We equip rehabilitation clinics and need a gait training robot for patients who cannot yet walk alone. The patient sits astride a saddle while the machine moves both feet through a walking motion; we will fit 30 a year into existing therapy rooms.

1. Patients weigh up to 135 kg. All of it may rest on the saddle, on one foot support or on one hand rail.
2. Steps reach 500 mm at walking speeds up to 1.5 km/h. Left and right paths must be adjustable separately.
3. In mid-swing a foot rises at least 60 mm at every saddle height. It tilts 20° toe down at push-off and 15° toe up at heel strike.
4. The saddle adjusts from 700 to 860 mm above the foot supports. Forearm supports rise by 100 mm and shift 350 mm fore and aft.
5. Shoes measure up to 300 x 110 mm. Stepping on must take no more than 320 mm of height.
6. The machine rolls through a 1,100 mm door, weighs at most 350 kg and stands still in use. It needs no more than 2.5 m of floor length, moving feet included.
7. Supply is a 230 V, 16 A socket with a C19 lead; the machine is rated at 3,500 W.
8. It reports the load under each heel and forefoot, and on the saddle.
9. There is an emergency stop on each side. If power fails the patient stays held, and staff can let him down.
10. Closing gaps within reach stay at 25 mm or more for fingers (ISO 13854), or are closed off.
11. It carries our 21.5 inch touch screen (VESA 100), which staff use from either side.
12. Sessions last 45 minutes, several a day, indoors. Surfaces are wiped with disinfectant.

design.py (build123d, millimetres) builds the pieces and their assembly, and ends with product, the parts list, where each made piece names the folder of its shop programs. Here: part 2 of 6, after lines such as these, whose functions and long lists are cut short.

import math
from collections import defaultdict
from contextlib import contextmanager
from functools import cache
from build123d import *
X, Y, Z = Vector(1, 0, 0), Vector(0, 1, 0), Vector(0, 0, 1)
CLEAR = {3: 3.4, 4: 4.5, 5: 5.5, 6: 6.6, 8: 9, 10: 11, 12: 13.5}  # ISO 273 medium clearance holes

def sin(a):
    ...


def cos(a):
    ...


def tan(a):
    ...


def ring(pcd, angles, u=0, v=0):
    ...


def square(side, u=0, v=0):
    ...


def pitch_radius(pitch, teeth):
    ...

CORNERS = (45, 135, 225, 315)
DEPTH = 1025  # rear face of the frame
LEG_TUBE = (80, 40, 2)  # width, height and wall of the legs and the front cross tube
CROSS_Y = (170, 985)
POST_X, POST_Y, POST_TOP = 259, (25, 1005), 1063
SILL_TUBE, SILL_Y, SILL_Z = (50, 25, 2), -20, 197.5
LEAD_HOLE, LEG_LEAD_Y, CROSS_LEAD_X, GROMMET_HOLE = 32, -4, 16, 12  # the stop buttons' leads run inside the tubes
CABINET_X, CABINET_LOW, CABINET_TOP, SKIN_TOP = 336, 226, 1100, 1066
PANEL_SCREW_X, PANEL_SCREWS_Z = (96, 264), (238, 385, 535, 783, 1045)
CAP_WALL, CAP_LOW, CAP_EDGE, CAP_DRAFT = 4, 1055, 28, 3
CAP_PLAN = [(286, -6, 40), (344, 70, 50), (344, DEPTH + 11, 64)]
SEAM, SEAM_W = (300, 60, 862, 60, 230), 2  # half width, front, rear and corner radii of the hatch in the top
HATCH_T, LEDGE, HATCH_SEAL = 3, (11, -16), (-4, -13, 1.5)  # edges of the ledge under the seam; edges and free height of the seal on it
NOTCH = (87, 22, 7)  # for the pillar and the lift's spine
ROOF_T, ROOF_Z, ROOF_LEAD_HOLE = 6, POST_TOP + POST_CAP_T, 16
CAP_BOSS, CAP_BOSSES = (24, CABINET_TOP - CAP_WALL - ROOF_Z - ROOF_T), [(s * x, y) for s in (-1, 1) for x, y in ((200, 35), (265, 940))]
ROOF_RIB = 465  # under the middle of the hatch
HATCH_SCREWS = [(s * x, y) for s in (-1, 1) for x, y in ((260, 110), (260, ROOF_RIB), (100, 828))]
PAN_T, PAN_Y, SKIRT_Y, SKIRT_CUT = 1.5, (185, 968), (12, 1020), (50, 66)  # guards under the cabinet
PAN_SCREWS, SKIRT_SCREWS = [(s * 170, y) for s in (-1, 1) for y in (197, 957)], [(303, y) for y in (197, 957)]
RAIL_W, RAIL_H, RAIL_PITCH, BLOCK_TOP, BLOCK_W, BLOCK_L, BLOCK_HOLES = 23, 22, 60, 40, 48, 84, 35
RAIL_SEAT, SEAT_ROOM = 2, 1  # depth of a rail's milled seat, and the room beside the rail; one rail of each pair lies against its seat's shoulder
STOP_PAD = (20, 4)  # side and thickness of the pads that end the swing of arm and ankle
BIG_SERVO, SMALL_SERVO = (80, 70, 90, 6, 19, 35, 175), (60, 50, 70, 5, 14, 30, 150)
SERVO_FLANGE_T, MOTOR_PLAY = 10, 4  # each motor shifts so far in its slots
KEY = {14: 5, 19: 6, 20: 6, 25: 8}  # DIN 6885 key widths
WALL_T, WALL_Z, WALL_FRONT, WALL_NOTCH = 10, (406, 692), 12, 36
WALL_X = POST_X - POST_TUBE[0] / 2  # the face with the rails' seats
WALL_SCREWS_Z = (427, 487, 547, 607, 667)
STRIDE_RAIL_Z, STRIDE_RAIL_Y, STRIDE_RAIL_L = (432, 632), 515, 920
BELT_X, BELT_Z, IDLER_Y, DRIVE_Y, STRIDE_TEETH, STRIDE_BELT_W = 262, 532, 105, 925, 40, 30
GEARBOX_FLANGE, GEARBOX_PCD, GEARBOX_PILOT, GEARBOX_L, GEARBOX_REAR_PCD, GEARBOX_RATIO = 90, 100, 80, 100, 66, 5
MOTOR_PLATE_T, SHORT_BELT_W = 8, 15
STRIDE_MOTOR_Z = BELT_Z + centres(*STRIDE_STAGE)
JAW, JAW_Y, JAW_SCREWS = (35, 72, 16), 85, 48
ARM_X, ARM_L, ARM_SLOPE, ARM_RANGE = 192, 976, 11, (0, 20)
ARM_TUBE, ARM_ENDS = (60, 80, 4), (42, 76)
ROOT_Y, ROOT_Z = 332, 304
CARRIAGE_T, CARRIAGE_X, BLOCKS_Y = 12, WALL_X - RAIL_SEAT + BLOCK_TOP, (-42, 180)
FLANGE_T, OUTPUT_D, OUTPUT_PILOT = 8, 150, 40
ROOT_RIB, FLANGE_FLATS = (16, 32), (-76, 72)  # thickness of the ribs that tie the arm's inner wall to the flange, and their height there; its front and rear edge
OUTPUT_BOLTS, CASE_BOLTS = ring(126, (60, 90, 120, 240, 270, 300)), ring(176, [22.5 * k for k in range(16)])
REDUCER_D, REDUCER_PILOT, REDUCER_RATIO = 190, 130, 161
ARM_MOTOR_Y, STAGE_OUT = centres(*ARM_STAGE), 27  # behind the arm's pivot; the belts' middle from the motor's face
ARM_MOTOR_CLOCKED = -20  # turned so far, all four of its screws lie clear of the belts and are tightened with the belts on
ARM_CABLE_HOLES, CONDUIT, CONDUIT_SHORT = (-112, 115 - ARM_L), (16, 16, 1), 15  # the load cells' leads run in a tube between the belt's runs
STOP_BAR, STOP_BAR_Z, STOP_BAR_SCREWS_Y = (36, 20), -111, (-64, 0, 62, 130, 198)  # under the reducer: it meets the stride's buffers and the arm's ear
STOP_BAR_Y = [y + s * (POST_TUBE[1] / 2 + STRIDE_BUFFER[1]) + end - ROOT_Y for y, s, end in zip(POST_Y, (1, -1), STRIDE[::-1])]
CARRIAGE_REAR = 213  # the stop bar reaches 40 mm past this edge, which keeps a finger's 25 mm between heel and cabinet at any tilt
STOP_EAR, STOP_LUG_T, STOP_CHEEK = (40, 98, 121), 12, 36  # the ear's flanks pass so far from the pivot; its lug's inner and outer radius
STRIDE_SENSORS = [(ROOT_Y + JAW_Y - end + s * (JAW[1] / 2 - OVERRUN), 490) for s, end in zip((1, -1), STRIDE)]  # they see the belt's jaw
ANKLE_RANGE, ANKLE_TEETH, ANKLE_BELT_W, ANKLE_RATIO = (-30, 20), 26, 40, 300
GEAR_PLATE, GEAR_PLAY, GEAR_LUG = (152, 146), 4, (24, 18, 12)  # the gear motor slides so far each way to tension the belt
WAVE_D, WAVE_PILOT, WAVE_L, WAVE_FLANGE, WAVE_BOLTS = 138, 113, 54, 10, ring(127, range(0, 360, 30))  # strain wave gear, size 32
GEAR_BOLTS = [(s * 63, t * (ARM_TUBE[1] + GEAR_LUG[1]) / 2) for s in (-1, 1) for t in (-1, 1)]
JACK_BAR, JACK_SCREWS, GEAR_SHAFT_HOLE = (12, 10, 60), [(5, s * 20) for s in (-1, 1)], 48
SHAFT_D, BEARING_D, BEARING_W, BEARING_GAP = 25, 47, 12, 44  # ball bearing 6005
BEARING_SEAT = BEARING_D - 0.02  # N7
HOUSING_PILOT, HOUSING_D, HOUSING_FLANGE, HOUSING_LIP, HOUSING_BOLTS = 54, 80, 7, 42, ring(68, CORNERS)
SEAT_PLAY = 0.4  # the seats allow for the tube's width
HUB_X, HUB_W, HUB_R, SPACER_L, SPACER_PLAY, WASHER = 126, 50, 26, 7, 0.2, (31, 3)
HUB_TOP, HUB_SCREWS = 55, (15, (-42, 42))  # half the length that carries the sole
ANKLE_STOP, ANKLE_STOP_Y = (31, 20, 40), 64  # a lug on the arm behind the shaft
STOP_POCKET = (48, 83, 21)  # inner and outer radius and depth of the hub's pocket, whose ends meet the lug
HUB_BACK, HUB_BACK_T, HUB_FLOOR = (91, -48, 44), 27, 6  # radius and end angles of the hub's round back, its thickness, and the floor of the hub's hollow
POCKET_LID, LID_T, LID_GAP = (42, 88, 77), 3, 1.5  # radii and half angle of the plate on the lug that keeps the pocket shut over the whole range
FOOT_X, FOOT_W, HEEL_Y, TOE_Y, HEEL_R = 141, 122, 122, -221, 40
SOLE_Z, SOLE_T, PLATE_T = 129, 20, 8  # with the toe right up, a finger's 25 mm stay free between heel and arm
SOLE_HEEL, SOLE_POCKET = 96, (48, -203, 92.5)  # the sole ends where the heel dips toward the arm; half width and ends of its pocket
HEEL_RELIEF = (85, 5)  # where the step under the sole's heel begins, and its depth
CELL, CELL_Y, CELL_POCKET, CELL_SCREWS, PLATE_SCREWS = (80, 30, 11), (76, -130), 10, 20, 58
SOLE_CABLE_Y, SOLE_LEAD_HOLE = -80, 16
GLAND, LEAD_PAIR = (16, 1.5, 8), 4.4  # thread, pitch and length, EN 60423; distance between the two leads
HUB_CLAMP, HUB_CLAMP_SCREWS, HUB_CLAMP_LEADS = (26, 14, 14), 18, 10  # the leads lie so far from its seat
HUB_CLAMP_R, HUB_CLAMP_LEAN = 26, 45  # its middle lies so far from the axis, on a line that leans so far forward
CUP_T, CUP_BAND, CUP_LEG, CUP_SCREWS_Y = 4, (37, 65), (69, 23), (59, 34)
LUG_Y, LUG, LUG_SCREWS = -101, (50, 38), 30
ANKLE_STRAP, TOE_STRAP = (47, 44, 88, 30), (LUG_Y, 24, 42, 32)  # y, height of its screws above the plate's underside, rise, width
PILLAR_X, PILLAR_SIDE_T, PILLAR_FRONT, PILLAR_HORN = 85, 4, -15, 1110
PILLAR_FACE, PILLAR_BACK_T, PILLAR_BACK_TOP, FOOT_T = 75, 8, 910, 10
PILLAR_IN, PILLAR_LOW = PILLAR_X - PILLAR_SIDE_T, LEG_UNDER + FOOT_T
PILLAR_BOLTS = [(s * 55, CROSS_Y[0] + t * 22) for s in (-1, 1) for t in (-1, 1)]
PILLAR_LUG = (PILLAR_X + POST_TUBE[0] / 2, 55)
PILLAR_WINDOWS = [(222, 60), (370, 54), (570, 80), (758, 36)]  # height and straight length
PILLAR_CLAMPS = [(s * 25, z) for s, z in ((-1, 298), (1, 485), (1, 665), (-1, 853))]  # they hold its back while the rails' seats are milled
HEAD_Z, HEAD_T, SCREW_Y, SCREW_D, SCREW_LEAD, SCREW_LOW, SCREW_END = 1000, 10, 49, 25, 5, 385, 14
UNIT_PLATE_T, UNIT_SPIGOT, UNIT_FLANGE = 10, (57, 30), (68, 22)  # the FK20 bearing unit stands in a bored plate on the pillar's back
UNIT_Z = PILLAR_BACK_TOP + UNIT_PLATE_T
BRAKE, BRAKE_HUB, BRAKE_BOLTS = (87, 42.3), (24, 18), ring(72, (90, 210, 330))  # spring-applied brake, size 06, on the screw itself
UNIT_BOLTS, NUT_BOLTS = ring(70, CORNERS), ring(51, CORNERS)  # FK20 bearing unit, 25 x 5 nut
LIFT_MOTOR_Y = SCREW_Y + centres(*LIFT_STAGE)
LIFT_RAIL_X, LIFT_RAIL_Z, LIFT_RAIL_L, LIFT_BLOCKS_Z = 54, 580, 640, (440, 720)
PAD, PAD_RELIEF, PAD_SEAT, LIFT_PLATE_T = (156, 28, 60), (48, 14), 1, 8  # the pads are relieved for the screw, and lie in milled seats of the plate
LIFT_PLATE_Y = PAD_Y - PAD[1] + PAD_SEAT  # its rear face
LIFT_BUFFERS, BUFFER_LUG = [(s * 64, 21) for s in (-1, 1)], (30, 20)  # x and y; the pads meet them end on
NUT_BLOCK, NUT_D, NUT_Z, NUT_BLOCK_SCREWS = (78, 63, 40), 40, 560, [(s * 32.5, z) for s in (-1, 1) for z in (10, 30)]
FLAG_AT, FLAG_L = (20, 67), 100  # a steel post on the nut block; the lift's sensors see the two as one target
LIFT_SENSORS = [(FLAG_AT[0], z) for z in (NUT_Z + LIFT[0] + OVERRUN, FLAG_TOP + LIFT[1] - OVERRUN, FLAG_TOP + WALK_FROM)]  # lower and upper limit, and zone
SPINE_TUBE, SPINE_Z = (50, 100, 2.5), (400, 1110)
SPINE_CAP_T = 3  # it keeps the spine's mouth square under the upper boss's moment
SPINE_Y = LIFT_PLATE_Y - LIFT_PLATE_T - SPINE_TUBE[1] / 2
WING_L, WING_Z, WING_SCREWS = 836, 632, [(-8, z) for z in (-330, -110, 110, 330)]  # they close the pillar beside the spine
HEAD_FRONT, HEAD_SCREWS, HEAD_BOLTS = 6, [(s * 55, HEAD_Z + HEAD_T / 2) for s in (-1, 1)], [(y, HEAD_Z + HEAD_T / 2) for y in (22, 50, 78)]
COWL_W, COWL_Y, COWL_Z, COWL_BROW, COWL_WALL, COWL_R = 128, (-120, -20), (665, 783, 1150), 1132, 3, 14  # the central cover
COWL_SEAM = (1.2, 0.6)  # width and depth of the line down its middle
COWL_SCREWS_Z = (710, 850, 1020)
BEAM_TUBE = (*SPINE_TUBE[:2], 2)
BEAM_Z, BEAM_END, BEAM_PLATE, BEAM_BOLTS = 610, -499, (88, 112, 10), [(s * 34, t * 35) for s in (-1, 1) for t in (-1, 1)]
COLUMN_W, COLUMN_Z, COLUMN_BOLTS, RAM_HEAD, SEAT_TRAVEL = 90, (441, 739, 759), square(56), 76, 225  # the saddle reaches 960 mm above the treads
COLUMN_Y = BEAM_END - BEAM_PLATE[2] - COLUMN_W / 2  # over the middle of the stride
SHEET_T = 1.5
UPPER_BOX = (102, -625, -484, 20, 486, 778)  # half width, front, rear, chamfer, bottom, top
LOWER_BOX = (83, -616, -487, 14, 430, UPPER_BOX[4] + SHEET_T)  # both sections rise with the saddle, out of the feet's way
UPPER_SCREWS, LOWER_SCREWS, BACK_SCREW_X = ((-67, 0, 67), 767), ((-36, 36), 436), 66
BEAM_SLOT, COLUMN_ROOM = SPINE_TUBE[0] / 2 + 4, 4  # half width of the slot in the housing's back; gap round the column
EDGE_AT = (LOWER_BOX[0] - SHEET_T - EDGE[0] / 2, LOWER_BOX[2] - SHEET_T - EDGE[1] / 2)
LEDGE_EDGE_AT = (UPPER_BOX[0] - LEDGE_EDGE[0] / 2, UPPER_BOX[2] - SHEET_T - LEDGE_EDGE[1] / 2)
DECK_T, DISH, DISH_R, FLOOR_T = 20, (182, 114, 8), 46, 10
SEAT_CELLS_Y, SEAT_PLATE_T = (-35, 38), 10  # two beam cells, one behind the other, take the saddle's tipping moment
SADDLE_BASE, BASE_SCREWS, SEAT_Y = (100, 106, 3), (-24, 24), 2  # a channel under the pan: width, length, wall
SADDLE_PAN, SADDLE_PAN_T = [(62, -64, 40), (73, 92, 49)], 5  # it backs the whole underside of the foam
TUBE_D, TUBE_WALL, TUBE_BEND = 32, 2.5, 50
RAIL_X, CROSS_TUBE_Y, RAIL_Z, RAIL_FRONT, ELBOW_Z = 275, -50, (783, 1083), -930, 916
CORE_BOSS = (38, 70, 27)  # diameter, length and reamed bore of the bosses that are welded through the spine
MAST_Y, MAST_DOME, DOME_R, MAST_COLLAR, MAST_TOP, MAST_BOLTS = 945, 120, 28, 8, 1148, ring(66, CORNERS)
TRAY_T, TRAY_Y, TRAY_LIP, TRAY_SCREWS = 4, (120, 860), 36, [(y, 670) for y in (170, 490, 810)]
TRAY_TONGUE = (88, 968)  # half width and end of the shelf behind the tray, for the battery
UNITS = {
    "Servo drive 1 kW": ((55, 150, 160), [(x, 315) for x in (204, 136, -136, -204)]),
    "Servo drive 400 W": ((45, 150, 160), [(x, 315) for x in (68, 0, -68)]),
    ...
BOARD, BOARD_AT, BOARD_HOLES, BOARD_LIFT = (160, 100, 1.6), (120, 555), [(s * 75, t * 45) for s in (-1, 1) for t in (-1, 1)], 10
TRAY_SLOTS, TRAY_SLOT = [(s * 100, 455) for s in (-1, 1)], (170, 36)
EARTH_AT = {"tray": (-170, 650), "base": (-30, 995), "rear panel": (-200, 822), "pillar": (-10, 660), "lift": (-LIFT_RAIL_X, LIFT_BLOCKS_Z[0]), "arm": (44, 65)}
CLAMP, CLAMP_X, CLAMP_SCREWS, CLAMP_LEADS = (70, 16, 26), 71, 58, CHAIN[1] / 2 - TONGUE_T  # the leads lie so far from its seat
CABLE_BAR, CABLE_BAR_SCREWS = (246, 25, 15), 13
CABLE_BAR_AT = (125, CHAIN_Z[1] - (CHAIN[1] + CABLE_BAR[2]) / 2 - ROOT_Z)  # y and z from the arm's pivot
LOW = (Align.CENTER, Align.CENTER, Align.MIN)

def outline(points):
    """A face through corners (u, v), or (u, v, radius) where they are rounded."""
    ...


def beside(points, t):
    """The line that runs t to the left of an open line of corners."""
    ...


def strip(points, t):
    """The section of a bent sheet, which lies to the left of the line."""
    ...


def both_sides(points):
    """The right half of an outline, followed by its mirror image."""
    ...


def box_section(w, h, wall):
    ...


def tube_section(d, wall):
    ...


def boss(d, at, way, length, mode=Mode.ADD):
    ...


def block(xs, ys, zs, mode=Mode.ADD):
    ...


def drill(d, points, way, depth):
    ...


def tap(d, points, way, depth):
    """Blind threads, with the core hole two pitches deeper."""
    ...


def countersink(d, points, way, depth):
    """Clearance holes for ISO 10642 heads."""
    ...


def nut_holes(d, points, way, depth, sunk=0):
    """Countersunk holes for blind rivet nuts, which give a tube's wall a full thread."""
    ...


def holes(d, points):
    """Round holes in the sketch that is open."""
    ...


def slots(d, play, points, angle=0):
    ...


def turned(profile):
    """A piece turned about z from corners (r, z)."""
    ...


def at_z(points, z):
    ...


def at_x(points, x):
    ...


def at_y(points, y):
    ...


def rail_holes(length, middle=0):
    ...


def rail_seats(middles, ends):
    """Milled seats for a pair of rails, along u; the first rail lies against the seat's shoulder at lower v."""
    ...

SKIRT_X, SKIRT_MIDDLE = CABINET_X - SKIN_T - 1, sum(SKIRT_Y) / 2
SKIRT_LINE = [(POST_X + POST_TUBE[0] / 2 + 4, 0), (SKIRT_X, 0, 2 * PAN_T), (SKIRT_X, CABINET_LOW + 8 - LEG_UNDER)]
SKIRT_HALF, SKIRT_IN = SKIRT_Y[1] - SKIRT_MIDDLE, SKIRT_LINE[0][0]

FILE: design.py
def make_skirt():  # closes the gap under a skin, where the carriage runs; drilled for either side
    with BuildPart() as skirt:
        with BuildSketch(Plane.XZ):
            add(strip(SKIRT_LINE, PAN_T))
        extrude(amount=SKIRT_HALF, both=True)
        with BuildSketch():
            x, y = SKIRT_IN + SKIRT_CUT[0], SKIRT_HALF - SKIRT_CUT[1]
            end = [(SKIRT_IN, SKIRT_HALF), (x, y), (x, y - 4), (CABINET_X, y - 4)]
            add(outline([(u, -v) for u, v in end] + end[::-1]))
        extrude(amount=CABINET_LOW, mode=Mode.INTERSECT)
        drill(CLEAR[4], [(x, s * (y - SKIRT_MIDDLE), 0) for s in (-1, 1) for x, y in SKIRT_SCREWS], Z, PAN_T)
    return skirt.part


def make_skirt_corner():  # keeps fingers from the arm's belt
    with BuildPart() as plate:
        with BuildSketch():
            Rectangle(round(math.hypot(*SKIRT_CUT)) - 3, SKIRT_LINE[2][1] - PAN_T, align=LOW[1:])
        extrude(amount=PAN_T / 2, both=True)
    return plate.part


ROOF_SCREWS = [(s * POST_X, y) for s in (-1, 1) for y in POST_Y] + [(s * PILLAR_LUG[0], PILLAR_LUG[1]) for s in (-1, 1)]
MAST_NECK, MAST_HOLE = 90, MAST_DOME + 2  # the cap lifts off over the mast


def make_roof_plate():  # ties the posts and the pillar together
    with BuildPart() as roof:
        with BuildSketch():
            add(outline(both_sides([(NOTCH[0], NOTCH[1], 3), (NOTCH[0], 9, 3), (275, 9, 3), (285, 50, 10), (285, DEPTH - 4, 15)])))
            for window in ([(235, 95, 40), (235, ROOF_RIB - 20, 40)], [(235, ROOF_RIB + 20, 40), (235, 815, 165)]):
                add(outline(both_sides(window)), mode=Mode.SUBTRACT)
            holes(100, [(s * 195, 862) for s in (-1, 1)])
            slots(60, 80, [(s * 160, 965) for s in (-1, 1)])
            holes(4, HATCH_SCREWS)
            holes(CLEAR[6], ROOF_SCREWS + [(x, MAST_Y + y) for x, y in MAST_BOLTS])
            holes(CLEAR[5], CAP_BOSSES)
            holes(ROOF_LEAD_HOLE, [(0, MAST_Y)])
        extrude(amount=ROOF_T)
    return roof.part


def cap_body(inset, low=CAP_LOW):
    """The outside of the top cap, or with an inset its inside."""
    with BuildPart() as body:
        with BuildSketch(Plane.XY.offset(low)):
            add(outline(both_sides(CAP_PLAN)))
            grow = (CAP_LOW - low) * tan(CAP_DRAFT) - inset
            if grow:
                offset(amount=grow)
        extrude(amount=CABINET_TOP - inset - low, taper=CAP_DRAFT)
        fillet(body.edges().group_by(Axis.Z)[-1], CAP_EDGE - inset)
    return body.part


SEAM_LINE = both_sides([(SEAM[0], SEAM[1], SEAM[3]), (SEAM[0], SEAM[2], SEAM[4])])


def hatch_outline(grow):
    return offset(outline(SEAM_LINE), grow, mode=Mode.PRIVATE).face()


def make_top_cap():
    with BuildPart() as cap:
        add(cap_body(0))
        add(cap_body(CAP_WALL), mode=Mode.SUBTRACT)
        with BuildSketch(Plane.XY.offset(CAP_LOW)):
            RectangleRounded(2 * NOTCH[0], 2 * NOTCH[1], NOTCH[2])
            with Locations((0, MAST_Y)):
                Circle(MAST_HOLE / 2)
            add(hatch_outline(SEAM_W / 2))
        extrude(amount=CABINET_TOP, mode=Mode.SUBTRACT)
    return cap.part


def make_top_hatch():  # the drives and the board are changed through it
    with BuildPart() as hatch:
        with BuildSketch():
            add(hatch_outline(-SEAM_W / 2))
        extrude(amount=HATCH_T)
        countersink(4, at_z(HATCH_SCREWS, HATCH_T), -Z, HATCH_T)
        block((-SEAM_W / 2, SEAM_W / 2), SEAM[1:3], (HATCH_T - COWL_SEAM[1], HATCH_T), Mode.SUBTRACT)  # the central cover's line runs on
    return hatch.part


def seam_band(outer, inner, t):
    with BuildPart() as band:
        with BuildSketch():
            add(hatch_outline(outer))
            add(hatch_outline(inner), mode=Mode.SUBTRACT)
        extrude(amount=t)
    return band.part


def make_hatch_ledge():  # bonded all round under the cap, it closes the seam and carries the seal
    return seam_band(*LEDGE, CAP_WALL)


def make_hatch_boss():
    with BuildPart() as spacer:
        with BuildSketch():
            Circle(CAP_BOSS[0] / 2)
            holes(CLEAR[4], [(0, 0)])
        extrude(amount=CAP_BOSS[1] + CAP_WALL - HATCH_T)
    return spacer.part


def make_cap_boss():
    with BuildPart() as stud:
        with BuildSketch():
            Circle(CAP_BOSS[0] / 2)
            holes(5, [(0, 0)])
        extrude(amount=CAP_BOSS[1])
    return stud.part


TRAY_X = WALL_X - WALL_T
TRAY_LINE = both_sides([(TRAY_X, WALL_Z[1] - TRAY_LIP), (TRAY_X, WALL_Z[1], TRAY_T + 4)])
EAR = 7  # screw holes lie so far beyond each end of an electrical unit


def unit_screws(name):
    size, places = UNITS[name]
    return [(x, y + s * (size[1] / 2 + EAR)) for x, y in places for s in (-1, 1)]


def make_tray():
    top = WALL_Z[1]
    with BuildPart() as tray:
        with BuildSketch(Plane.XZ.offset(-TRAY_Y[1])):
            add(strip(TRAY_LINE, TRAY_T))
        extrude(amount=TRAY_Y[1] - TRAY_Y[0])
        with BuildSketch(Plane.XY.offset(top)):
            add(outline(both_sides([(TRAY_TONGUE[0], TRAY_Y[1]), (TRAY_TONGUE[0], TRAY_TONGUE[1], 8)])))
        extrude(amount=-TRAY_T)
        for s in (-1, 1):
            drill(4, at_x(TRAY_SCREWS, s * TRAY_X), -s * X, TRAY_T)
        drill(4, at_z([p for name in UNITS for p in unit_screws(name)] + [EARTH_AT["tray"]], top), -Z, TRAY_T)
        drill(3, [(BOARD_AT[0] + x, BOARD_AT[1] + y, top) for x, y in BOARD_HOLES], -Z, TRAY_T)
        with BuildSketch(Plane.XY.offset(top)):
            with Locations(*TRAY_SLOTS):
                SlotOverall(*TRAY_SLOT)
            with Locations(*[(x, 172) for x in (-148, 0, 148)]):  # cooling air rises in front of the drives
                RectangleRounded(124, 64, 12)
            for name in ("Servo drive 1 kW", "Servo drive 400 W", "Drive supply", "Power supply"):  # and into the units from below
                (w, d, _), places = UNITS[name]
                with Locations(*places):
                    RectangleRounded(w - 20, d - 30, 8)
            with Locations(BOARD_AT):
                RectangleRounded(BOARD[0] - 30, BOARD[1] - 10, 8)
        extrude(amount=-TRAY_T, mode=Mode.SUBTRACT)
    return tray.part


def make_sensor_board():  # load cell converters, limit inputs and the link to the controller
    with BuildPart() as board:
        with BuildSketch():
            Rectangle(*BOARD[:2])
            holes(3.2, BOARD_HOLES)
        extrude(amount=BOARD[2])
    return board.part


# ---------------------------------------------------------------- stride and arm drives
def wall_seats():
    return rail_seats(STRIDE_RAIL_Z, [STRIDE_RAIL_Y + s * (STRIDE_RAIL_L / 2 + 7) for s in (-1, 1)])


def make_side_wall():  # the right one
    with BuildPart() as wall:
        with BuildSketch(Plane.YZ):
            front, rear = WALL_FRONT, DEPTH
            add(outline([(front, WALL_Z[0], 4), (rear, WALL_Z[0], 4), (rear, WALL_Z[1], 4), (front, WALL_Z[1], 4)]))
            ears = [POST_Y[0], *(y for y, _ in TRAY_SCREWS), POST_Y[1]]
            for a, b in zip(ears, ears[1:]):  # above the upper rail it is cut away between the screws
                with Locations(((a + b) / 2, WALL_Z[1])):
                    RectangleRounded(b - a - 50, 2 * WALL_NOTCH, 20, mode=Mode.SUBTRACT)
            holes(6, [(y, z) for z in STRIDE_RAIL_Z for y in rail_holes(STRIDE_RAIL_L, STRIDE_RAIL_Y)] + ring(GEARBOX_PCD, CORNERS, DRIVE_Y, BELT_Z))
            holes(CLEAR[6], [(y, z) for y in POST_Y for z in WALL_SCREWS_Z])
            holes(CLEAR[4], TRAY_SCREWS)
            holes(12, STRIDE_SENSORS)
            holes(GEARBOX_PILOT, [(DRIVE_Y, BELT_Z)])
            with Locations(*[(y, BELT_Z) for y in (335, 532)]):
                RectangleRounded(165, 156, 35, mode=Mode.SUBTRACT)
            with Locations((717, BELT_Z)):  # it ends in front of the rear limit sensor
                RectangleRounded(141, 156, 35, mode=Mode.SUBTRACT)
            with Locations((178, BELT_Z + 20)):
                RectangleRounded(85, 100, 35, mode=Mode.SUBTRACT)
            slots(40, 60, [(846, BELT_Z + 28)], 90)
            slots(CLEAR[10], 14, [(IDLER_Y, BELT_Z)])  # tensions the long belt
        extrude(amount=WALL_T / 2, both=True)
        with BuildSketch(Plane.YZ.offset(WALL_T / 2)):
            add(wall_seats())
        extrude(amount=-RAIL_SEAT, mode=Mode.SUBTRACT)
    return wall.part


def make_left_side_wall():
    with BuildPart() as wall:
        add(mirror(make_side_wall(), Plane.YZ, mode=Mode.PRIVATE))
    return wall.part


def motor_bolts(servo, u, v, clocked=0):
    return ring(servo[2], [a + clocked for a in CORNERS], u, v)


def motor_seat(servo, u, v, angle, clocked=0):
    """Slotted holes for a servo's flange, which tension its belt."""
    slots(servo[1] + 0.4, MOTOR_PLAY, [(u, v)], angle)
    slots(CLEAR[servo[3]], MOTOR_PLAY, motor_bolts(servo, u, v, clocked), angle)


def make_motor_plate():
    with BuildPart() as plate:
        with BuildSketch(Plane.YZ):
            add(outline(both_sides([(48, -44, 20), (48, STRIDE_MOTOR_Z - BELT_Z + 50, 10)])))
            holes(30, [(0, 0)])
            slots(56, 44, [(0, 100)], 90)
            holes(CLEAR[6], ring(GEARBOX_REAR_PCD, CORNERS))
            motor_seat(BIG_SERVO, 0, STRIDE_MOTOR_Z - BELT_Z, 90)
        extrude(amount=MOTOR_PLATE_T / 2, both=True)
    return plate.part


BELT_LAND, BELT_BACK = {5: 0.57, 8: 0.69}, {5: 1.1, 8: 1.55}  # inside and outside the pitch line
CLAMPED_Z = BELT_Z - pitch_radius(8, STRIDE_TEETH)
JAWS_Z = (CLAMPED_Z + BELT_LAND[8] + JAW[2] / 2, CLAMPED_Z - BELT_BACK[8] - JAW[2] / 2)
BLOCK_SCREWS = [p for y in BLOCKS_Y for z in STRIDE_RAIL_Z for p in square(BLOCK_HOLES, y, z - ROOT_Z)]
JAW_HOLES = [(JAW_Y + s * JAW_SCREWS / 2, z - ROOT_Z) for s in (-1, 1) for z in JAWS_Z]
BAR_HOLES = [(CABLE_BAR_AT[0] + s * CABLE_BAR_SCREWS / 2, CABLE_BAR_AT[1]) for s in (-1, 1)]
STOP_BAR_HOLES = [(y, STOP_BAR_Z) for y in STOP_BAR_SCREWS_Y]


def make_carriage():  # about the arm's pivot; the right one
    top, low, r, front, rear = STRIDE_RAIL_Z[1] - ROOT_Z + 30, STOP_BAR_Z - STOP_BAR[1] / 2 - 2, REDUCER_D / 2 + 7, STOP_BAR_Y[0], CARRIAGE_REAR
    with BuildPart() as carriage:
        with BuildSketch(Plane.YZ):
            add(outline([(front, low, 6), (rear, low, 6), (rear, top, 10), (BLOCKS_Y[0] - 30, top, 10), (-r, 70, 60), (-r, -50, 60)]))
            add(outline([(-25, 204, 20), (170, 204, 20), (170, 292, 20), (132, 292, 8), (132, 330, 15), (6, 330, 15), (6, 292, 8), (-25, 292, 20)]), mode=Mode.SUBTRACT)
            slots(40, 86, [(69, 128)])
            holes(REDUCER_PILOT, [(0, 0)])
            holes(CLEAR[8], STOP_BAR_HOLES)
            holes(CLEAR[6], BLOCK_SCREWS + JAW_HOLES)
            holes(CLEAR[5], BAR_HOLES)
            motor_seat(BIG_SERVO, ARM_MOTOR_Y, 0, 0, ARM_MOTOR_CLOCKED)
        extrude(amount=CARRIAGE_T / 2, both=True)
        countersink(8, at_x(CASE_BOLTS, CARRIAGE_T / 2), -X, CARRIAGE_T)  # the heads lie flush under the belts
    return carriage.part


def make_left_carriage():
    with BuildPart() as carriage:
        add(mirror(make_carriage(), Plane.YZ, mode=Mode.PRIVATE))
    return carriage.part


EAR_TAPER = (ARM_RANGE[1] - ARM_RANGE[0]) / 2
EAR_X = ARM_X + ARM_TUBE[0] / 2 + FLANGE_T - STOP_PAD[0] / 2  # the middle of ear and lug together


def ear_outline(inner):
    """The ear under the arm's pivot, outward from that radius; each flank stands upright at its stop."""
    return outline(both_sides([(STOP_EAR[0] / cos(EAR_TAPER) - r * tan(EAR_TAPER), -r) for r in (STOP_EAR[2], inner)]))


def ear_reach(s, lift):
    """y of the ear's front (-1) or rear (1) flank where it meets its pad."""
    lean = ARM_SLOPE - lift - s * EAR_TAPER
    return s * STOP_EAR[0] / cos(lean) - STOP_BAR_Z * tan(lean) + s * STOP_PAD[0] / 2 * abs(tan(lean))


CHEEKS_Y = [round(ear_reach(s, lift) + s * STOP_PAD[1], 1) for s, lift in zip((-1, 1), ARM_RANGE[::-1])]

def make_stop_bar():  # x = 0 at the carriage; turned over it serves the left side
    (w, t), (front, rear), reach = STOP_BAR, STOP_BAR_Y, EAR_X - STOP_PAD[0] / 2 - 2 - CARRIAGE_X
    with BuildPart() as bar:
        with BuildSketch():
            add(outline([(0, front), (0, rear), (-w, rear, 2), (-w, CHEEKS_Y[1] + 2 * STOP_CHEEK, 20), (reach, CHEEKS_Y[1] + STOP_CHEEK / 2, 6), (reach, CHEEKS_Y[1], 1),
                         (-w, CHEEKS_Y[1], 6), (-w, CHEEKS_Y[0], 6), (reach, CHEEKS_Y[0], 1), (reach, front, 6)]))
        extrude(amount=t / 2, both=True)
        tap(8, [(0, y, 0) for y in STOP_BAR_SCREWS_Y], -X, 20)
    return bar.part


def make_cable_bar():  # reaches in from the carriage, and carries the chain's end; x = 0 at the carriage
    length, w, t = CABLE_BAR
    with BuildPart() as bar:
        block((-length, 0), (-w / 2, w / 2), (-t / 2, t / 2))
        tap(5, [(0, s * CABLE_BAR_SCREWS / 2, 0) for s in (-1, 1)], -X, 11)
        drill(4, [(CLAMP_X + s * CLAMP_SCREWS / 2 - CARRIAGE_X, 0, t / 2) for s in (-1, 1)], -Z, t)
    return bar.part


JAW_GROOVES, JAW_GROOVE = [8 * k for k in range(-3, 4)], (5.4, 3.4)


def make_belt_jaw():  # grooves for the belt's teeth on one face; turned over it backs the belt
    with BuildPart() as jaw:
        Box(*JAW)
        for y in JAW_GROOVES:
            block((-JAW[0], JAW[0]), (y - JAW_GROOVE[0] / 2, y + JAW_GROOVE[0] / 2), (-JAW[2], JAW_GROOVE[1] - JAW[2] / 2), Mode.SUBTRACT)
        tap(6, [(JAW[0] / 2, s * JAW_SCREWS / 2, 0) for s in (-1, 1)], -X, 15)
    return jaw.part


def make_arm_tube():
    w, h, wall = ARM_TUBE
    with BuildPart() as arm:
        extrude(Plane.XZ.offset(-ARM_ENDS[1]) * box_section(*ARM_TUBE), ARM_L + sum(ARM_ENDS))
        drill(GEAR_SHAFT_HOLE, [(-w / 2, 0, 0)], X, wall)
        for d, y in zip((GROMMET_HOLE, GLAND[0]), ARM_CABLE_HOLES):
            drill(d, [(-w / 2, y, 0)], X, wall)
        drill(HOUSING_PILOT, [(-w / 2, -ARM_L, 0)], X, w)
        for s in (-1, 1):
            drill(5, [(s * w / 2, y - ARM_L, z) for y, z in HOUSING_BOLTS], -s * X, wall)
    return arm.part


def make_root_flange():
    (front, rear), r = FLANGE_FLATS, OUTPUT_D / 2 + 4
    with BuildPart() as flange:
        with BuildSketch(Plane.YZ):
            add(outline([(front, -r, 6), (rear, -r, 60), (rear, r, 60), (front, r, 6)]))
            add(ear_outline(OUTPUT_D / 2 - 4))
            holes(OUTPUT_PILOT, [(0, 0)])
            holes(CLEAR[12], OUTPUT_BOLTS)
            holes(32, [(s * 47, 0) for s in (-1, 1)])
        extrude(amount=FLANGE_T)
    return flange.part


def make_root_rib():  # lies across the arm, from its inner wall at x = 0 to the flange; z = 0 on the gear flange's screw
    low, w = -GEAR_LUG[1] / 2, ARM_TUBE[0]
    with BuildPart() as rib:
        with BuildSketch(Plane.XZ):
            add(outline([(0, low), (w, low), (w, low + ROOT_RIB[1]), (0, -low)]))
        extrude(amount=ROOT_RIB[0] / 2, both=True)
        tap(8, [(0, 0, 0)], X, 16)
    return rib.part


def make_stop_lug():  # widens the ear to its pads
    with BuildPart() as lug:
        with BuildSketch(Plane.YZ):
            add(ear_outline(STOP_EAR[1]))
        extrude(amount=-STOP_LUG_T)
    return lug.part


def make_ankle_stop():  # x = 0 on the arm's inner wall
    with BuildPart() as lug:
        with BuildSketch(Plane.YZ):
            Rectangle(*ANKLE_STOP[1:])
        extrude(amount=-ANKLE_STOP[0])
    return lug.part


def make_lead_conduit():
    with BuildPart() as conduit:
        extrude(Plane.XZ * box_section(*CONDUIT), (ARM_CABLE_HOLES[0] - ARM_CABLE_HOLES[1]) / 2 - CONDUIT_SHORT, both=True)
    return conduit.part


def make_gear_flange():  # slides on the arm's inner wall
    with BuildPart() as flange:
        with BuildSketch(Plane.YZ):
            RectangleRounded(*GEAR_PLATE, 8)
            holes(WAVE_PILOT, [(0, 0)])
            holes(4, [(EARTH_AT["arm"][0], s * EARTH_AT["arm"][1]) for s in (-1, 1)])  # serves left and right
            slots(CLEAR[8], 2 * GEAR_PLAY, GEAR_BOLTS)
        extrude(amount=-FLANGE_T)
        countersink(5, at_x(WAVE_BOLTS, 0), -X, FLANGE_T)  # the heads lie flush against the arm
    return flange.part


def make_flange_lug():
    with BuildPart() as lug:
        with BuildSketch(Plane.YZ):
            Rectangle(*GEAR_LUG[:2])
            holes(8, [(0, 0)])
        extrude(amount=GEAR_LUG[2])
    return lug.part


def make_jack_bar():  # its screws push the gear flange back, and carry the belt's pull
    high, t, length = JACK_BAR
    with BuildPart() as bar:
        block((-high, 0), (-t, 0), (-length / 2, length / 2))
        drill(6, [(-x, 0, z) for x, z in JACK_SCREWS], -Y, t)
    return bar.part


def make_arm_cap():
    w, h, wall = ARM_TUBE
    with BuildPart() as cap:
        with BuildSketch():
            RectangleRounded(w, h, 1.5 * wall)
        extrude(amount=2.5)
        chamfer(cap.edges().group_by(Axis.Z)[-1], 1.5)
        with BuildSketch():
            RectangleRounded(w - 2 * wall - 0.2, h - 2 * wall - 0.2, 2)
            RectangleRounded(w - 2 * wall - 9, h - 2 * wall - 9, 2, mode=Mode.SUBTRACT)
        extrude(amount=-4)
    return cap.part


# ---------------------------------------------------------------- ankle and footplate
HOUSING_L = ARM_TUBE[0] / 2 - BEARING_GAP / 2


def make_bearing_housing():  # z = 0 on the arm's wall
    r, seat, floor = HOUSING_PILOT / 2 - 0.02, BEARING_SEAT / 2, BEARING_W + SEAT_PLAY - HOUSING_L
    with BuildPart() as housing:
        add(turned([(seat + 0.5, -HOUSING_L), (r - 0.5, -HOUSING_L), (r, 0.5 - HOUSING_L), (r, 0), (HOUSING_D / 2, 0), (HOUSING_D / 2, HOUSING_FLANGE - 0.5), (HOUSING_D / 2 - 0.5, HOUSING_FLANGE),
                    (HOUSING_LIP / 2, HOUSING_FLANGE), (HOUSING_LIP / 2, floor), (seat, floor), (seat, 0.5 - HOUSING_L)]))
        drill(CLEAR[5], at_z(HOUSING_BOLTS, HOUSING_FLANGE), -Z, HOUSING_FLANGE)
    return housing.part


SHAFT_X = (HUB_X - HUB_W / 2, ARM_X + BEARING_GAP / 2 + BEARING_W)
SHAFT_L, SHAFT_SHORT, SHAFT_THREAD = SHAFT_X[1] - SHAFT_X[0], 0.2, 15  # a little short, so that the end washers clamp the stack
KEY_L, KEY_H, KEY_SUNK, KEY_PROUD = 40, 7, 4, 3.3  # DIN 6885 8 x 7; two opposite each other in every seat
KEYS_Z = (HUB_X - SHAFT_X[0], ARM_X - SHAFT_X[0])


def make_ankle_shaft():
    with BuildPart() as shaft:
        boss(SHAFT_D - 0.01, (0, 0, SHAFT_SHORT), Z, SHAFT_L - SHAFT_SHORT)
        chamfer(shaft.edges().filter_by(GeomType.CIRCLE), 0.5)
        seat = Plane.YZ.offset(SHAFT_D / 2 - KEY_SUNK)
        with BuildSketch(seat, Plane(Rot(0, 0, 180) * seat.location)):
            with Locations(*[(0, z) for z in KEYS_Z]):
                SlotOverall(KEY_L, KEY[SHAFT_D], rotation=90)
        extrude(amount=KEY_SUNK, mode=Mode.SUBTRACT)
        tap(6, [(0, 0, SHAFT_SHORT)], Z, SHAFT_THREAD)
        tap(6, [(0, 0, SHAFT_L)], -Z, SHAFT_THREAD)
    return shaft.part


def make_end_washer():
    with BuildPart() as washer:
        with BuildSketch():
            Circle(WASHER[0] / 2)
            holes(CLEAR[6], [(0, 0)])
        extrude(amount=WASHER[1])
    return washer.part


def make_hub_spacer():
    with BuildPart() as spacer:
        extrude(tube_section(WASHER[0], (WASHER[0] - SHAFT_D - SPACER_PLAY) / 2), SPACER_L)
    return spacer.part


def on_pocket_end(s, along):
    """A point of the pocket's upper (1) or lower (-1) end, which lies on its pad at the end of the range."""
    a, across = ARM_SLOPE + ANKLE_RANGE[s > 0], s * (ANKLE_STOP[2] / 2 + STOP_PAD[1])
    return along * cos(a) - across * sin(a), along * sin(a) + across * cos(a)


def hub_pocket():
    inner, outer, _ = STOP_POCKET
    with BuildSketch() as pocket:
        add(tube_section(2 * outer, outer - inner))
        add(outline([on_pocket_end(-1, inner / 2), on_pocket_end(-1, 2 * outer), on_pocket_end(1, 2 * outer), on_pocket_end(1, inner / 2)]), mode=Mode.INTERSECT)
        fillet(pocket.vertices(), 6.5)
    return pocket.sketch.face()


HUB_FLANK = [(HUB_R - 4, -HUB_R - 2, 20), (HUB_TOP, SOLE_Z - 24, 10), (HUB_TOP, SOLE_Z, 2)]


def hub_outline():
    """The back is round about the shaft, so that no edge closes on the arm."""
    r, low, high = HUB_BACK
    apex = ring(2 * r / cos((high - low) / 2), [(low + high) / 2])[0]
    heel, waist = (r * cos(low) + 8 * sin(low), r * sin(low) - 8 * cos(low)), (HUB_TOP, (r - HUB_TOP * cos(high)) / sin(high))
    return outline([(*heel, 6), (*apex, r), (*waist, 12), *both_sides(HUB_FLANK)[2:]])


def hub_body():
    return outline(both_sides(HUB_FLANK))


def hub_hollow():
    return outline([(0, 12, 11), (HUB_TOP - 11, SOLE_Z - 24, 11), (11 - HUB_TOP, SOLE_Z - 24, 11)])


def on_clamp_line(along, across=0):
    """y and z of a point that far from the ankle's axis toward the hub's lead clamp, and that far above this line."""
    return across * cos(HUB_CLAMP_LEAN) - along * sin(HUB_CLAMP_LEAN), across * sin(HUB_CLAMP_LEAN) + along * cos(HUB_CLAMP_LEAN)


HUB_CLAMP_HOLES = [on_clamp_line(HUB_CLAMP_R, s * HUB_CLAMP_SCREWS / 2) for s in (-1, 1)]


def make_ankle_hub():  # the right one; its face toward the arm has no opening but the shaft's keyed bore and the stop's pocket
    face = Plane.YZ.offset(HUB_W / 2)
    with BuildPart() as hub:
        extrude(face * hub_outline(), HUB_BACK_T, dir=-X)
        extrude(face * hub_body(), HUB_W, dir=-X)
        extrude(face * hub_pocket(), STOP_POCKET[2], dir=-X, mode=Mode.SUBTRACT)
        extrude(face.offset(-HUB_FLOOR) * hub_hollow(), HUB_W, dir=-X, mode=Mode.SUBTRACT)
        drill(SHAFT_D, [(HUB_W / 2, 0, 0)], -X, HUB_W)
        block((-HUB_W, HUB_W), (-KEY[SHAFT_D] / 2, KEY[SHAFT_D] / 2), (-SHAFT_D / 2 - KEY_PROUD, SHAFT_D / 2 + KEY_PROUD), Mode.SUBTRACT)
        tap(8, [(s * HUB_SCREWS[0], y, SOLE_Z) for s in (-1, 1) for y in HUB_SCREWS[1]], -Z, 18)
        tap(4, at_x(HUB_CLAMP_HOLES, -HUB_W / 2), X, 8)
    return hub.part


def make_left_ankle_hub():
    with BuildPart() as hub:
        add(mirror(make_ankle_hub(), Plane.YZ, mode=Mode.PRIVATE))
    return hub.part


def make_pocket_lid():  # about the ankle shaft
    inner, outer, angle = POCKET_LID
    with BuildPart() as lid:
        with BuildSketch(Plane.YZ) as sector:
            add(tube_section(2 * outer, outer - inner))
            add(outline([(0, 0), *ring(4 * outer, (-angle, 0, angle))]), mode=Mode.INTERSECT)
            fillet(sector.vertices(), 4)
            with Locations((ANKLE_STOP_Y, 0)):
                Rectangle(*(size + 0.4 for size in ANKLE_STOP[1:]), mode=Mode.SUBTRACT)
        extrude(amount=LID_T)
    return lid.part


def sole_outline():
    half = FOOT_W / 2 - 1
    return outline(both_sides([(half, TOE_Y + 1, half), (half, SOLE_HEEL, 16)]))


SOLE_SCREWS = [(k * 2 * HUB_SCREWS[0], y) for k in (-1, 0, 1) for y in HUB_SCREWS[1]]  # serves left and right


def sole_pocket():
    """For the load cells, their leads and the hub's screws."""
    half, front, rear = SOLE_POCKET
    return outline(both_sides([(half, front, half - 4), (half, rear, 6.5)]))


def make_sole():
    with BuildPart() as sole:
        with BuildSketch():
            add(sole_outline())
        extrude(amount=SOLE_T)
        with BuildSketch(Plane.XY.offset(SOLE_T)):
            add(sole_pocket())
        extrude(amount=-CELL_POCKET, mode=Mode.SUBTRACT)
        block((-FOOT_W, FOOT_W), (HEEL_RELIEF[0], HEEL_Y), (0, HEEL_RELIEF[1]), Mode.SUBTRACT)
        drill(CLEAR[8], at_z(SOLE_SCREWS, 0), Z, SOLE_T)
        drill(SOLE_LEAD_HOLE, [(0, SOLE_CABLE_Y, 0)], Z, SOLE_T)
        drill(5, [(s * CELL_SCREWS / 2, y, 0) for s in (-1, 1) for y in CELL_Y], Z, SOLE_T - CELL_POCKET)
    return sole.part


EDGE_SCREWS_Y = CUP_SCREWS_Y + (LUG_Y - LUG_SCREWS / 2, LUG_Y + LUG_SCREWS / 2)


def make_footplate():
    with BuildPart() as plate:
        with BuildSketch():
            add(outline(both_sides([(FOOT_W / 2, TOE_Y, FOOT_W / 2), (FOOT_W / 2, HEEL_Y, HEEL_R)])))
        extrude(amount=PLATE_T)
        countersink(8, [(s * PLATE_SCREWS / 2, y, PLATE_T) for s in (-1, 1) for y in CELL_Y], -Z, PLATE_T)
        for s in (-1, 1):
            tap(4, [(s * FOOT_W / 2, y, PLATE_T / 2) for y in EDGE_SCREWS_Y], -s * X, 10)
    return plate.part


CUP_LINE = both_sides([(FOOT_W / 2 + CUP_T, CUP_LEG[1]), (FOOT_W / 2 + CUP_T, HEEL_Y + CUP_T, HEEL_R)])
LEG_DROP = 4  # the legs of cup and lugs reach so far below the plate


def make_heel_cup():
    with BuildPart() as cup:
        with BuildSketch(Plane.XY.offset(-LEG_DROP)):
            add(strip(CUP_LINE, CUP_T))
        extrude(amount=CUP_BAND[1] + LEG_DROP)
        with BuildSketch(Plane.YZ):
            add(outline([(HEEL_Y + 20, CUP_BAND[0]), (HEEL_Y + 20, CUP_BAND[1]), (CUP_LEG[1] + 14, CUP_BAND[1], 20), (CUP_LEG[1], 24, 20), (CUP_LEG[1], -LEG_DROP, 3), (CUP_LEG[0], -LEG_DROP, 3), (CUP_LEG[0], CUP_BAND[0], 12)]))
            holes(CLEAR[4], [(y, PLATE_T / 2) for y in CUP_SCREWS_Y])
            holes(4, [ANKLE_STRAP[:2]])
        extrude(amount=FOOT_W, both=True, mode=Mode.INTERSECT)
    return cup.part


def make_strap_lug():
    with BuildPart() as lug:
        with BuildSketch(Plane.YZ):
            add(outline(both_sides([(LUG[0] / 2, -LEG_DROP, 3), (LUG[0] / 2, 12, 10), (10, LUG[1] - LEG_DROP, 8)])))
            holes(CLEAR[4], [(s * LUG_SCREWS / 2, PLATE_T / 2) for s in (-1, 1)])
            holes(4, [(0, TOE_STRAP[1])])
        extrude(amount=CUP_T / 2, both=True)
    return lug.part


# ---------------------------------------------------------------- pillar and lift
PILLAR_REAR = PILLAR_FACE + PILLAR_BACK_T


def make_pillar_side():
    sill = SILL_Z + SILL_TUBE[1] / 2
    with BuildPart() as side:
        with BuildSketch(Plane.YZ):
            add(outline([(PILLAR_FRONT, sill), (8, sill), (50, PILLAR_LOW), (PILLAR_REAR + 50, PILLAR_LOW), (PILLAR_REAR + 50, PILLAR_LOW + 10), (PILLAR_REAR + 6, PILLAR_LOW + 40, 10),
                         (PILLAR_REAR + 6, ROOF_Z), (NOTCH[1] - 3, ROOF_Z), (NOTCH[1] - 3, PILLAR_HORN, 3), (PILLAR_FRONT, PILLAR_HORN, 3)]))
            slots(40, 104, [(42, z) for z in (335, 495, 655, 815)], 90)
            holes(50, [(42, 958)])
            holes(4, [(y, WING_Z + z) for y, z in WING_SCREWS])
            holes(CLEAR[5], HEAD_BOLTS)
        extrude(amount=PILLAR_SIDE_T / 2, both=True)
    return side.part


PILLAR_SEATS = Plane((0, 0, 0), x_dir=Z, z_dir=Y)  # the back's front face: along z, across x


def pillar_seats():
    return rail_seats((-LIFT_RAIL_X, LIFT_RAIL_X), [LIFT_RAIL_Z + s * (LIFT_RAIL_L / 2 + 6) for s in (-1, 1)])


def make_pillar_back():
    notch = UNIT_Z - UNIT_SPIGOT[1] - 4
    with BuildPart() as back:
        with BuildSketch(Plane.XZ):
            add(outline(both_sides([(PILLAR_IN, PILLAR_LOW), (PILLAR_IN, PILLAR_BACK_TOP), (16, PILLAR_BACK_TOP), (16, notch, 4)])))
            holes(6, [(s * LIFT_RAIL_X, z) for s in (-1, 1) for z in rail_holes(LIFT_RAIL_L, LIFT_RAIL_Z)])
            holes(4, [EARTH_AT["pillar"]])
            holes(12, LIFT_SENSORS)
            holes(CLEAR[6], PILLAR_CLAMPS)
            for z, length in PILLAR_WINDOWS:
                slots(60, length, [(0, z)], 90)
        extrude(amount=-PILLAR_BACK_T)
        with BuildSketch(PILLAR_SEATS):
            add(pillar_seats())
        extrude(amount=RAIL_SEAT, mode=Mode.SUBTRACT)
    return back.part


def make_bearing_plate():  # about the screw's axis; faced and bored square to the rails' seats after welding
    with BuildPart() as plate:
        with BuildSketch():
            add(outline(both_sides([(PILLAR_IN, HEAD_FRONT - SCREW_Y), (PILLAR_IN, PILLAR_REAR + 6 - SCREW_Y)])))
            holes(UNIT_SPIGOT[0], [(0, 0)])
            holes(6, UNIT_BOLTS)
            holes(8, [(x, y - SCREW_Y) for x, y in LIFT_BUFFERS])
        extrude(amount=UNIT_PLATE_T)
    return plate.part


def make_buffer_lug():  # about the buffer's axis
    with BuildPart() as lug:
        with BuildSketch():
            Rectangle(2 * (PILLAR_IN - LIFT_BUFFERS[1][0]), BUFFER_LUG[0])
            holes(8, [(0, 0)])
        extrude(amount=-BUFFER_LUG[1])
    return lug.part


def make_pillar_foot():
    with BuildPart() as foot:
        with BuildSketch():
            rear, toe = CROSS_Y[0] + LEG_TUBE[0] / 2, PILLAR_IN - 7
            add(outline(both_sides([(toe, PILLAR_FACE - 7, 6), (toe, 44, 6), (PILLAR_X + 7, 44, 6), (PILLAR_X + 7, CROSS_Y[0] - 25, 20), (toe - 2, rear, 6)])))
            holes(CLEAR[8], PILLAR_BOLTS)
            slots(70, 32, [(0, 146)], 90)
        extrude(amount=FOOT_T)
    return foot.part


def make_pillar_head():  # carries the brake and the motor; it is centred on the screw before its own screws are tightened
    with BuildPart() as head:
        with BuildSketch():
            add(outline(both_sides([(PILLAR_IN, HEAD_FRONT), (PILLAR_IN, PILLAR_REAR + 10, 5), (44, LIFT_MOTOR_Y + 44, 10)])))
            holes(BRAKE_HUB[0] + 2, [(0, SCREW_Y)])
            holes(4, [(x, SCREW_Y + y) for x, y in BRAKE_BOLTS])
            motor_seat(SMALL_SERVO, 0, LIFT_MOTOR_Y, 90)
        extrude(amount=HEAD_T)
        tap(4, [(x, HEAD_FRONT, z - HEAD_Z) for x, z in HEAD_SCREWS], Y, 8)
        for s in (-1, 1):
            tap(5, [(s * PILLAR_IN, y, z - HEAD_Z) for y, z in HEAD_BOLTS], -s * X, 14)
    return head.part


WING_LINE = [(SPINE_TUBE[0] / 2 + 3, PILLAR_FRONT - 2 * SHEET_T), (PILLAR_X + SHEET_T, PILLAR_FRONT - 2 * SHEET_T, 2 * SHEET_T), (PILLAR_X + SHEET_T, -3)]
HEAD_GUARD_LINE = [(NOTCH[1] - 1, CABINET_TOP - 2), (HEAD_FRONT - SHEET_T, CABINET_TOP - 2, 2 * SHEET_T), (HEAD_FRONT - SHEET_T, HEAD_Z + 0.5)]


def make_pillar_wing():  # keeps fingers from the rails and blocks
    with BuildPart() as wing:
        with BuildSketch():
            add(strip(WING_LINE, SHEET_T))
        extrude(amount=WING_L / 2, both=True)
        drill(CLEAR[4], at_x(WING_SCREWS, PILLAR_X), X, SHEET_T)
    return wing.part


def make_head_guard():  # covers the lift's belt when the central cover is down
    with BuildPart() as guard:
        with BuildSketch(Plane.YZ):
            add(strip(HEAD_GUARD_LINE, SHEET_T))
        extrude(amount=PILLAR_IN - 2, both=True)
        drill(CLEAR[4], at_y(HEAD_SCREWS, HEAD_FRONT), -Y, SHEET_T)
    return guard.part


STRIP_T = 5


def make_panel_strip():
    with BuildPart() as bar:
        with BuildSketch(Plane.XZ):
            add(outline(both_sides([(PANEL_SCREW_X[0] - PILLAR_X, CABINET_LOW), (PANEL_SCREW_X[0] - PILLAR_X, PANEL_SCREWS_Z[3] + 20)])))
            holes(4, [(0, z) for z in PANEL_SCREWS_Z[:4]])
        extrude(amount=-STRIP_T)
    return bar.part


PAD_SCREWS = [p for s in (-1, 1) for p in square(BLOCK_HOLES, s * LIFT_RAIL_X)]


def make_lift_pad():
    with BuildPart() as pad:
        with BuildSketch(Plane.XZ):
            Rectangle(PAD[0], PAD[2])
            holes(CLEAR[6], PAD_SCREWS)
        extrude(amount=PAD[1])
        block((-PAD_RELIEF[0] / 2, PAD_RELIEF[0] / 2), (-PAD_RELIEF[1], 0), (-PAD[2], PAD[2]), Mode.SUBTRACT)
    return pad.part


def make_lift_plate():
    low, high, half = LIFT_BLOCKS_Z[0] - PAD[2] / 2, LIFT_BLOCKS_Z[1] + PAD[2] / 2, PAD[0] / 2
    with BuildPart() as plate:
        with BuildSketch(Plane.XZ):
            add(outline(both_sides([(half, low, 4), (half, low + 62, 8), (44, low + 95, 20), (44, high - 95, 20), (half, high - 62, 8), (half, high, 4)])))
            holes(CLEAR[6], [(x, z + v) for x, v in PAD_SCREWS for z in LIFT_BLOCKS_Z] + [(x, NUT_Z + v) for x, v in NUT_BLOCK_SCREWS])
            holes(4, [EARTH_AT["lift"]])
            slots(34, 36, [(0, z) for z in (515, 645)], 90)
        extrude(amount=LIFT_PLATE_T)
        for z in LIFT_BLOCKS_Z:
            block((-half, half), (-PAD_SEAT, 0), (z - PAD[2] / 2, z + PAD[2] / 2), Mode.SUBTRACT)
    return plate.part


def make_nut_block():  # about the screw's axis
    w, d, h = NUT_BLOCK
    front = LIFT_PLATE_Y - SCREW_Y
    with BuildPart() as nut:
        block((-w / 2, w / 2), (front, front + d), (0, h))
        drill(NUT_D, [(0, 0, 0)], Z, h)
        tap(6, at_z(NUT_BOLTS, 0), Z, 14)
        tap(6, at_y(NUT_BLOCK_SCREWS, front), Y, 15)
        tap(6, [(FLAG_AT[0], FLAG_AT[1] - SCREW_Y, h)], -Z, 14)
    return nut.part


def make_spine():
    w, d, wall = SPINE_TUBE
    with BuildPart() as spine:
        extrude(Plane.XY.offset(SPINE_Z[0]) * box_section(*SPINE_TUBE), SPINE_Z[1] - SPINE_Z[0])
        drill(CORE_BOSS[0] + 0.3, [(-w / 2, CROSS_TUBE_Y - SPINE_Y, z) for z in RAIL_Z], X, w)
        drill(LEAD_HOLE, [(0, -d / 2, BEAM_Z)], Y, wall)
        for s in (-1, 1):
            nut_holes(4, [(s * w / 2, CROSS_TUBE_Y - SPINE_Y, z) for z in COWL_SCREWS_Z], -s * X, wall)
    return spine.part


def make_spine_cap():  # its edge lies on the middle of the spine's wall, and leaves room for the seam
    w, d, wall = SPINE_TUBE
    with BuildPart() as cap:
        with BuildSketch():
            RectangleRounded(w - wall, d - wall, wall)
        extrude(amount=SPINE_CAP_T)
    return cap.part


def make_core_boss():
    d, length, bore = CORE_BOSS
    with BuildPart() as bush:
        extrude(Plane.YZ * tube_section(d, (d - bore) / 2), length / 2, both=True)
    return bush.part


BEAM_L = SPINE_Y - SPINE_TUBE[1] / 2 - BEAM_END


def make_saddle_beam():
    with BuildPart() as beam:
        extrude(Plane.XZ * box_section(*BEAM_TUBE), BEAM_L / 2, both=True)
    return beam.part


def make_beam_plate():
    with BuildPart() as plate:
        with BuildSketch(Plane.XZ):
            RectangleRounded(BEAM_PLATE[0] + 6, BEAM_PLATE[1], 5)
            holes(CLEAR[8], BEAM_BOLTS)
            holes(36, [(0, 0)])
        extrude(amount=BEAM_PLATE[2])
    return plate.part


def cowl(low, high):
    """A length of the central cover, open at the rear."""
    def body(inset):
        half = COWL_W / 2 - inset
        with BuildPart() as solid:
            with BuildSketch(Plane.YZ):
                add(outline([(COWL_Y[0] + inset, COWL_Z[0]), (COWL_Y[1], COWL_Z[0]), (COWL_Y[1], COWL_Z[2] - inset), (COWL_Y[0] + inset, COWL_BROW - inset)]))
            extrude(amount=half, both=True)
            fillet([e for e in solid.edges() if e.center().Y < COWL_Y[1] - 1 and e.center().Z > COWL_Z[0] + 1], COWL_R - inset)
        return solid.part

    shell, room = body(0), body(COWL_WALL)
    with BuildPart() as cover:
        add(shell)
        add(room, mode=Mode.SUBTRACT)
        with BuildSketch(Plane.YZ):
            add(strip([(COWL_Y[1], COWL_Z[2]), (COWL_Y[0], COWL_BROW, COWL_R), (COWL_Y[0], COWL_Z[0])], COWL_SEAM[1]))
        extrude(amount=COWL_SEAM[0] / 2, both=True, mode=Mode.SUBTRACT)
        with BuildSketch(Plane.YZ):  # notches for the cross tubes
            with Locations(*[(CROSS_TUBE_Y + 20, z) for z in RAIL_Z]):
                SlotCenterToCenter(40, TUBE_D + 2)
        extrude(amount=COWL_W, both=True, mode=Mode.SUBTRACT)
        for s in (-1, 1):  # screw bosses
            for z in COWL_SCREWS_Z:
                boss(15, (s * SPINE_TUBE[0] / 2, CROSS_TUBE_Y, z), s * X, (COWL_W - SPINE_TUBE[0]) / 2 - 1)
            drill(CLEAR[4], [(0, CROSS_TUBE_Y, z) for z in COWL_SCREWS_Z], s * X, COWL_W)
            drill(9, [(s * (SPINE_TUBE[0] / 2 + 6), CROSS_TUBE_Y, z) for z in COWL_SCREWS_Z], s * X, COWL_W)
        block((-COWL_W, COWL_W), (-200, 0), (low, high), Mode.INTERSECT)
    return cover.part


def make_upper_cowl():
    return cowl(*COWL_Z[1:])


def make_lower_cowl():  # split at the lower cross tube to fit the printer
    return cowl(COWL_Z[0], COWL_Z[1] - 0.3)


# ---------------------------------------------------------------- saddle
def box_line(box):
    """Plan of a housing section's folded front and sides."""
    half, front, rear, cut = box[:4]
    r = 2 * SHEET_T
    return both_sides([(-half, rear), (-half, front + cut, r), (cut - half, front, r)])


def box_inside(box, inset=0):
    line = beside(box_line(box), SHEET_T + inset)
    rear = box[2] - SHEET_T - inset
    return [(line[0][0], rear, 2), *[(x, y, 3) for x, y, _ in line[1:-1]], (line[-1][0], rear, 2)]


def box_front(box, screws):
    with BuildPart() as sheet:
        with BuildSketch(Plane.XY.offset(box[4])):
            add(strip(box_line(box), SHEET_T))
        extrude(amount=box[5] - box[4])
        drill(CLEAR[4], [(x, box[1], screws[1]) for x in screws[0]], Y, SHEET_T)
    return sheet.part


def make_upper_housing():
    return box_front(UPPER_BOX, UPPER_SCREWS)


def make_upper_housing_back():  # slotted for the beam, with a finger's room over it
    half, low, high = UPPER_BOX[0] - SHEET_T, *UPPER_BOX[4:]
    with BuildPart() as sheet:
        with BuildSketch(Plane.XZ):
            add(outline(both_sides([(BEAM_SLOT, BEAM_Z + SPINE_TUBE[1] / 2 + 25, 4), (BEAM_SLOT, low), (half, low), (half, high)])))
            holes(CLEAR[4], [(x, UPPER_SCREWS[1]) for x in UPPER_SCREWS[0]])
        extrude(amount=SHEET_T)
    return sheet.part

def make_lower_housing():
    return box_front(LOWER_BOX, LOWER_SCREWS)


def make_lower_housing_back():  # one on each side of the beam's slot
    half, low, high = LOWER_BOX[0] - SHEET_T, *LOWER_BOX[4:]
    with BuildPart() as sheet:
        with BuildSketch(Plane.XZ):
            add(outline([(BEAM_SLOT, low), (half, low), (half, high), (BEAM_SLOT, high)]))
            holes(CLEAR[4], [(BACK_SCREW_X, LOWER_SCREWS[1])])
        extrude(amount=SHEET_T / 2, both=True)
    return sheet.part


def make_housing_rim():  # joins the two sections
    outer, inner = box_inside(UPPER_BOX), box_line(LOWER_BOX)
    rear = outer[0][1]
    with BuildPart() as rim:
        with BuildSketch():
            add(outline([outer[0][:2], *outer[1:-1], outer[-1][:2], (inner[-1][0], rear), *inner[-2:0:-1], (inner[0][0], rear)]))
            holes(CLEAR[6], both_sides([LEDGE_EDGE_AT]))
        extrude(amount=SHEET_T)
    return rim.part


def edge_threads(box, front, rear, z):
    tap(4, [(x, box[1] + SHEET_T, z) for x in front], Y, 10)
    tap(4, [(x, box[2] - SHEET_T, z) for x in rear], -Y, 10)


def under_column(points):
    return [(x, COLUMN_Y + y) for x, y in points]


def make_housing_floor():  # open to the rear: the column and the beam's plate pass through it
    inside, half, front = box_inside(LOWER_BOX), COLUMN_W / 2 + COLUMN_ROOM, COLUMN_Y - COLUMN_W / 2 - COLUMN_ROOM
    with BuildPart() as floor:
        with BuildSketch():
            add(outline(inside))
            add(outline(both_sides([(half, front, 6), (half, LOWER_BOX[2])])), mode=Mode.SUBTRACT)
            holes(CLEAR[10], both_sides([EDGE_AT]))
        extrude(amount=FLOOR_T)
        edge_threads(LOWER_BOX, LOWER_SCREWS[0], (-BACK_SCREW_X, BACK_SCREW_X), LOWER_SCREWS[1] - COLUMN_Z[0] + FLOOR_T)
    return floor.part


DECK_CABLE = (58, COLUMN_Y + SEAT_Y)
SEAT_CELL_BOLTS, SEAT_BOLTS = ([(s * span / 2, y) for s in (-1, 1) for y in SEAT_CELLS_Y] for span in (CELL_SCREWS, PLATE_SCREWS))


def make_saddle_deck():
    floor = DECK_T - DISH[2]
    with BuildPart() as deck:
        with BuildSketch():
            add(outline(box_inside(UPPER_BOX)))
        extrude(amount=DECK_T)
        with BuildSketch(Plane.XY.offset(floor)):
            with Locations((0, COLUMN_Y - 2)):
                RectangleRounded(DISH[0], DISH[1], DISH_R)
        extrude(amount=DISH[2], mode=Mode.SUBTRACT)
        countersink(6, at_z(under_column(COLUMN_BOLTS), floor), -Z, floor)
        drill(CLEAR[10], [(*DECK_CABLE, 0)], Z, floor)
        drill(5, at_z(under_column(SEAT_CELL_BOLTS), 0), Z, floor)
        edge_threads(UPPER_BOX, UPPER_SCREWS[0], UPPER_SCREWS[0], UPPER_SCREWS[1] - COLUMN_Z[2])
    return deck.part


SEAT_HALF = SADDLE_BASE[0] / 2 - SADDLE_BASE[2]


def make_seat_plate():
    with BuildPart() as plate:
        with BuildSketch():
            with Locations((0, SEAT_Y)):
                RectangleRounded(2 * SEAT_HALF, SADDLE_BASE[1], 5)
        extrude(amount=SEAT_PLATE_T)
        countersink(8, at_z(SEAT_BOLTS, SEAT_PLATE_T), -Z, SEAT_PLATE_T)
        for s in (-1, 1):
            tap(4, [(s * SEAT_HALF, SEAT_Y + y, SEAT_PLATE_T / 2) for y in BASE_SCREWS], -s * X, 9)
    return plate.part


def make_saddle_base():  # welded under the pan, and comes off with the saddle
    w, length, wall = SADDLE_BASE
    with BuildPart() as base:
        block((-length / 2, length / 2), (-w / 2, w / 2), (0, wall + SEAT_PLATE_T))
        block((-length, length), (-SEAT_HALF, SEAT_HALF), (wall, w), Mode.SUBTRACT)
        drill(CLEAR[4], [(x, -w / 2, wall + SEAT_PLATE_T / 2) for x in BASE_SCREWS], Y, w)
    return base.part


def make_saddle_pan():
    with BuildPart() as pan:
        with BuildSketch():
            add(outline(both_sides(SADDLE_PAN)))
        extrude(amount=-SADDLE_PAN_T)
    return pan.part
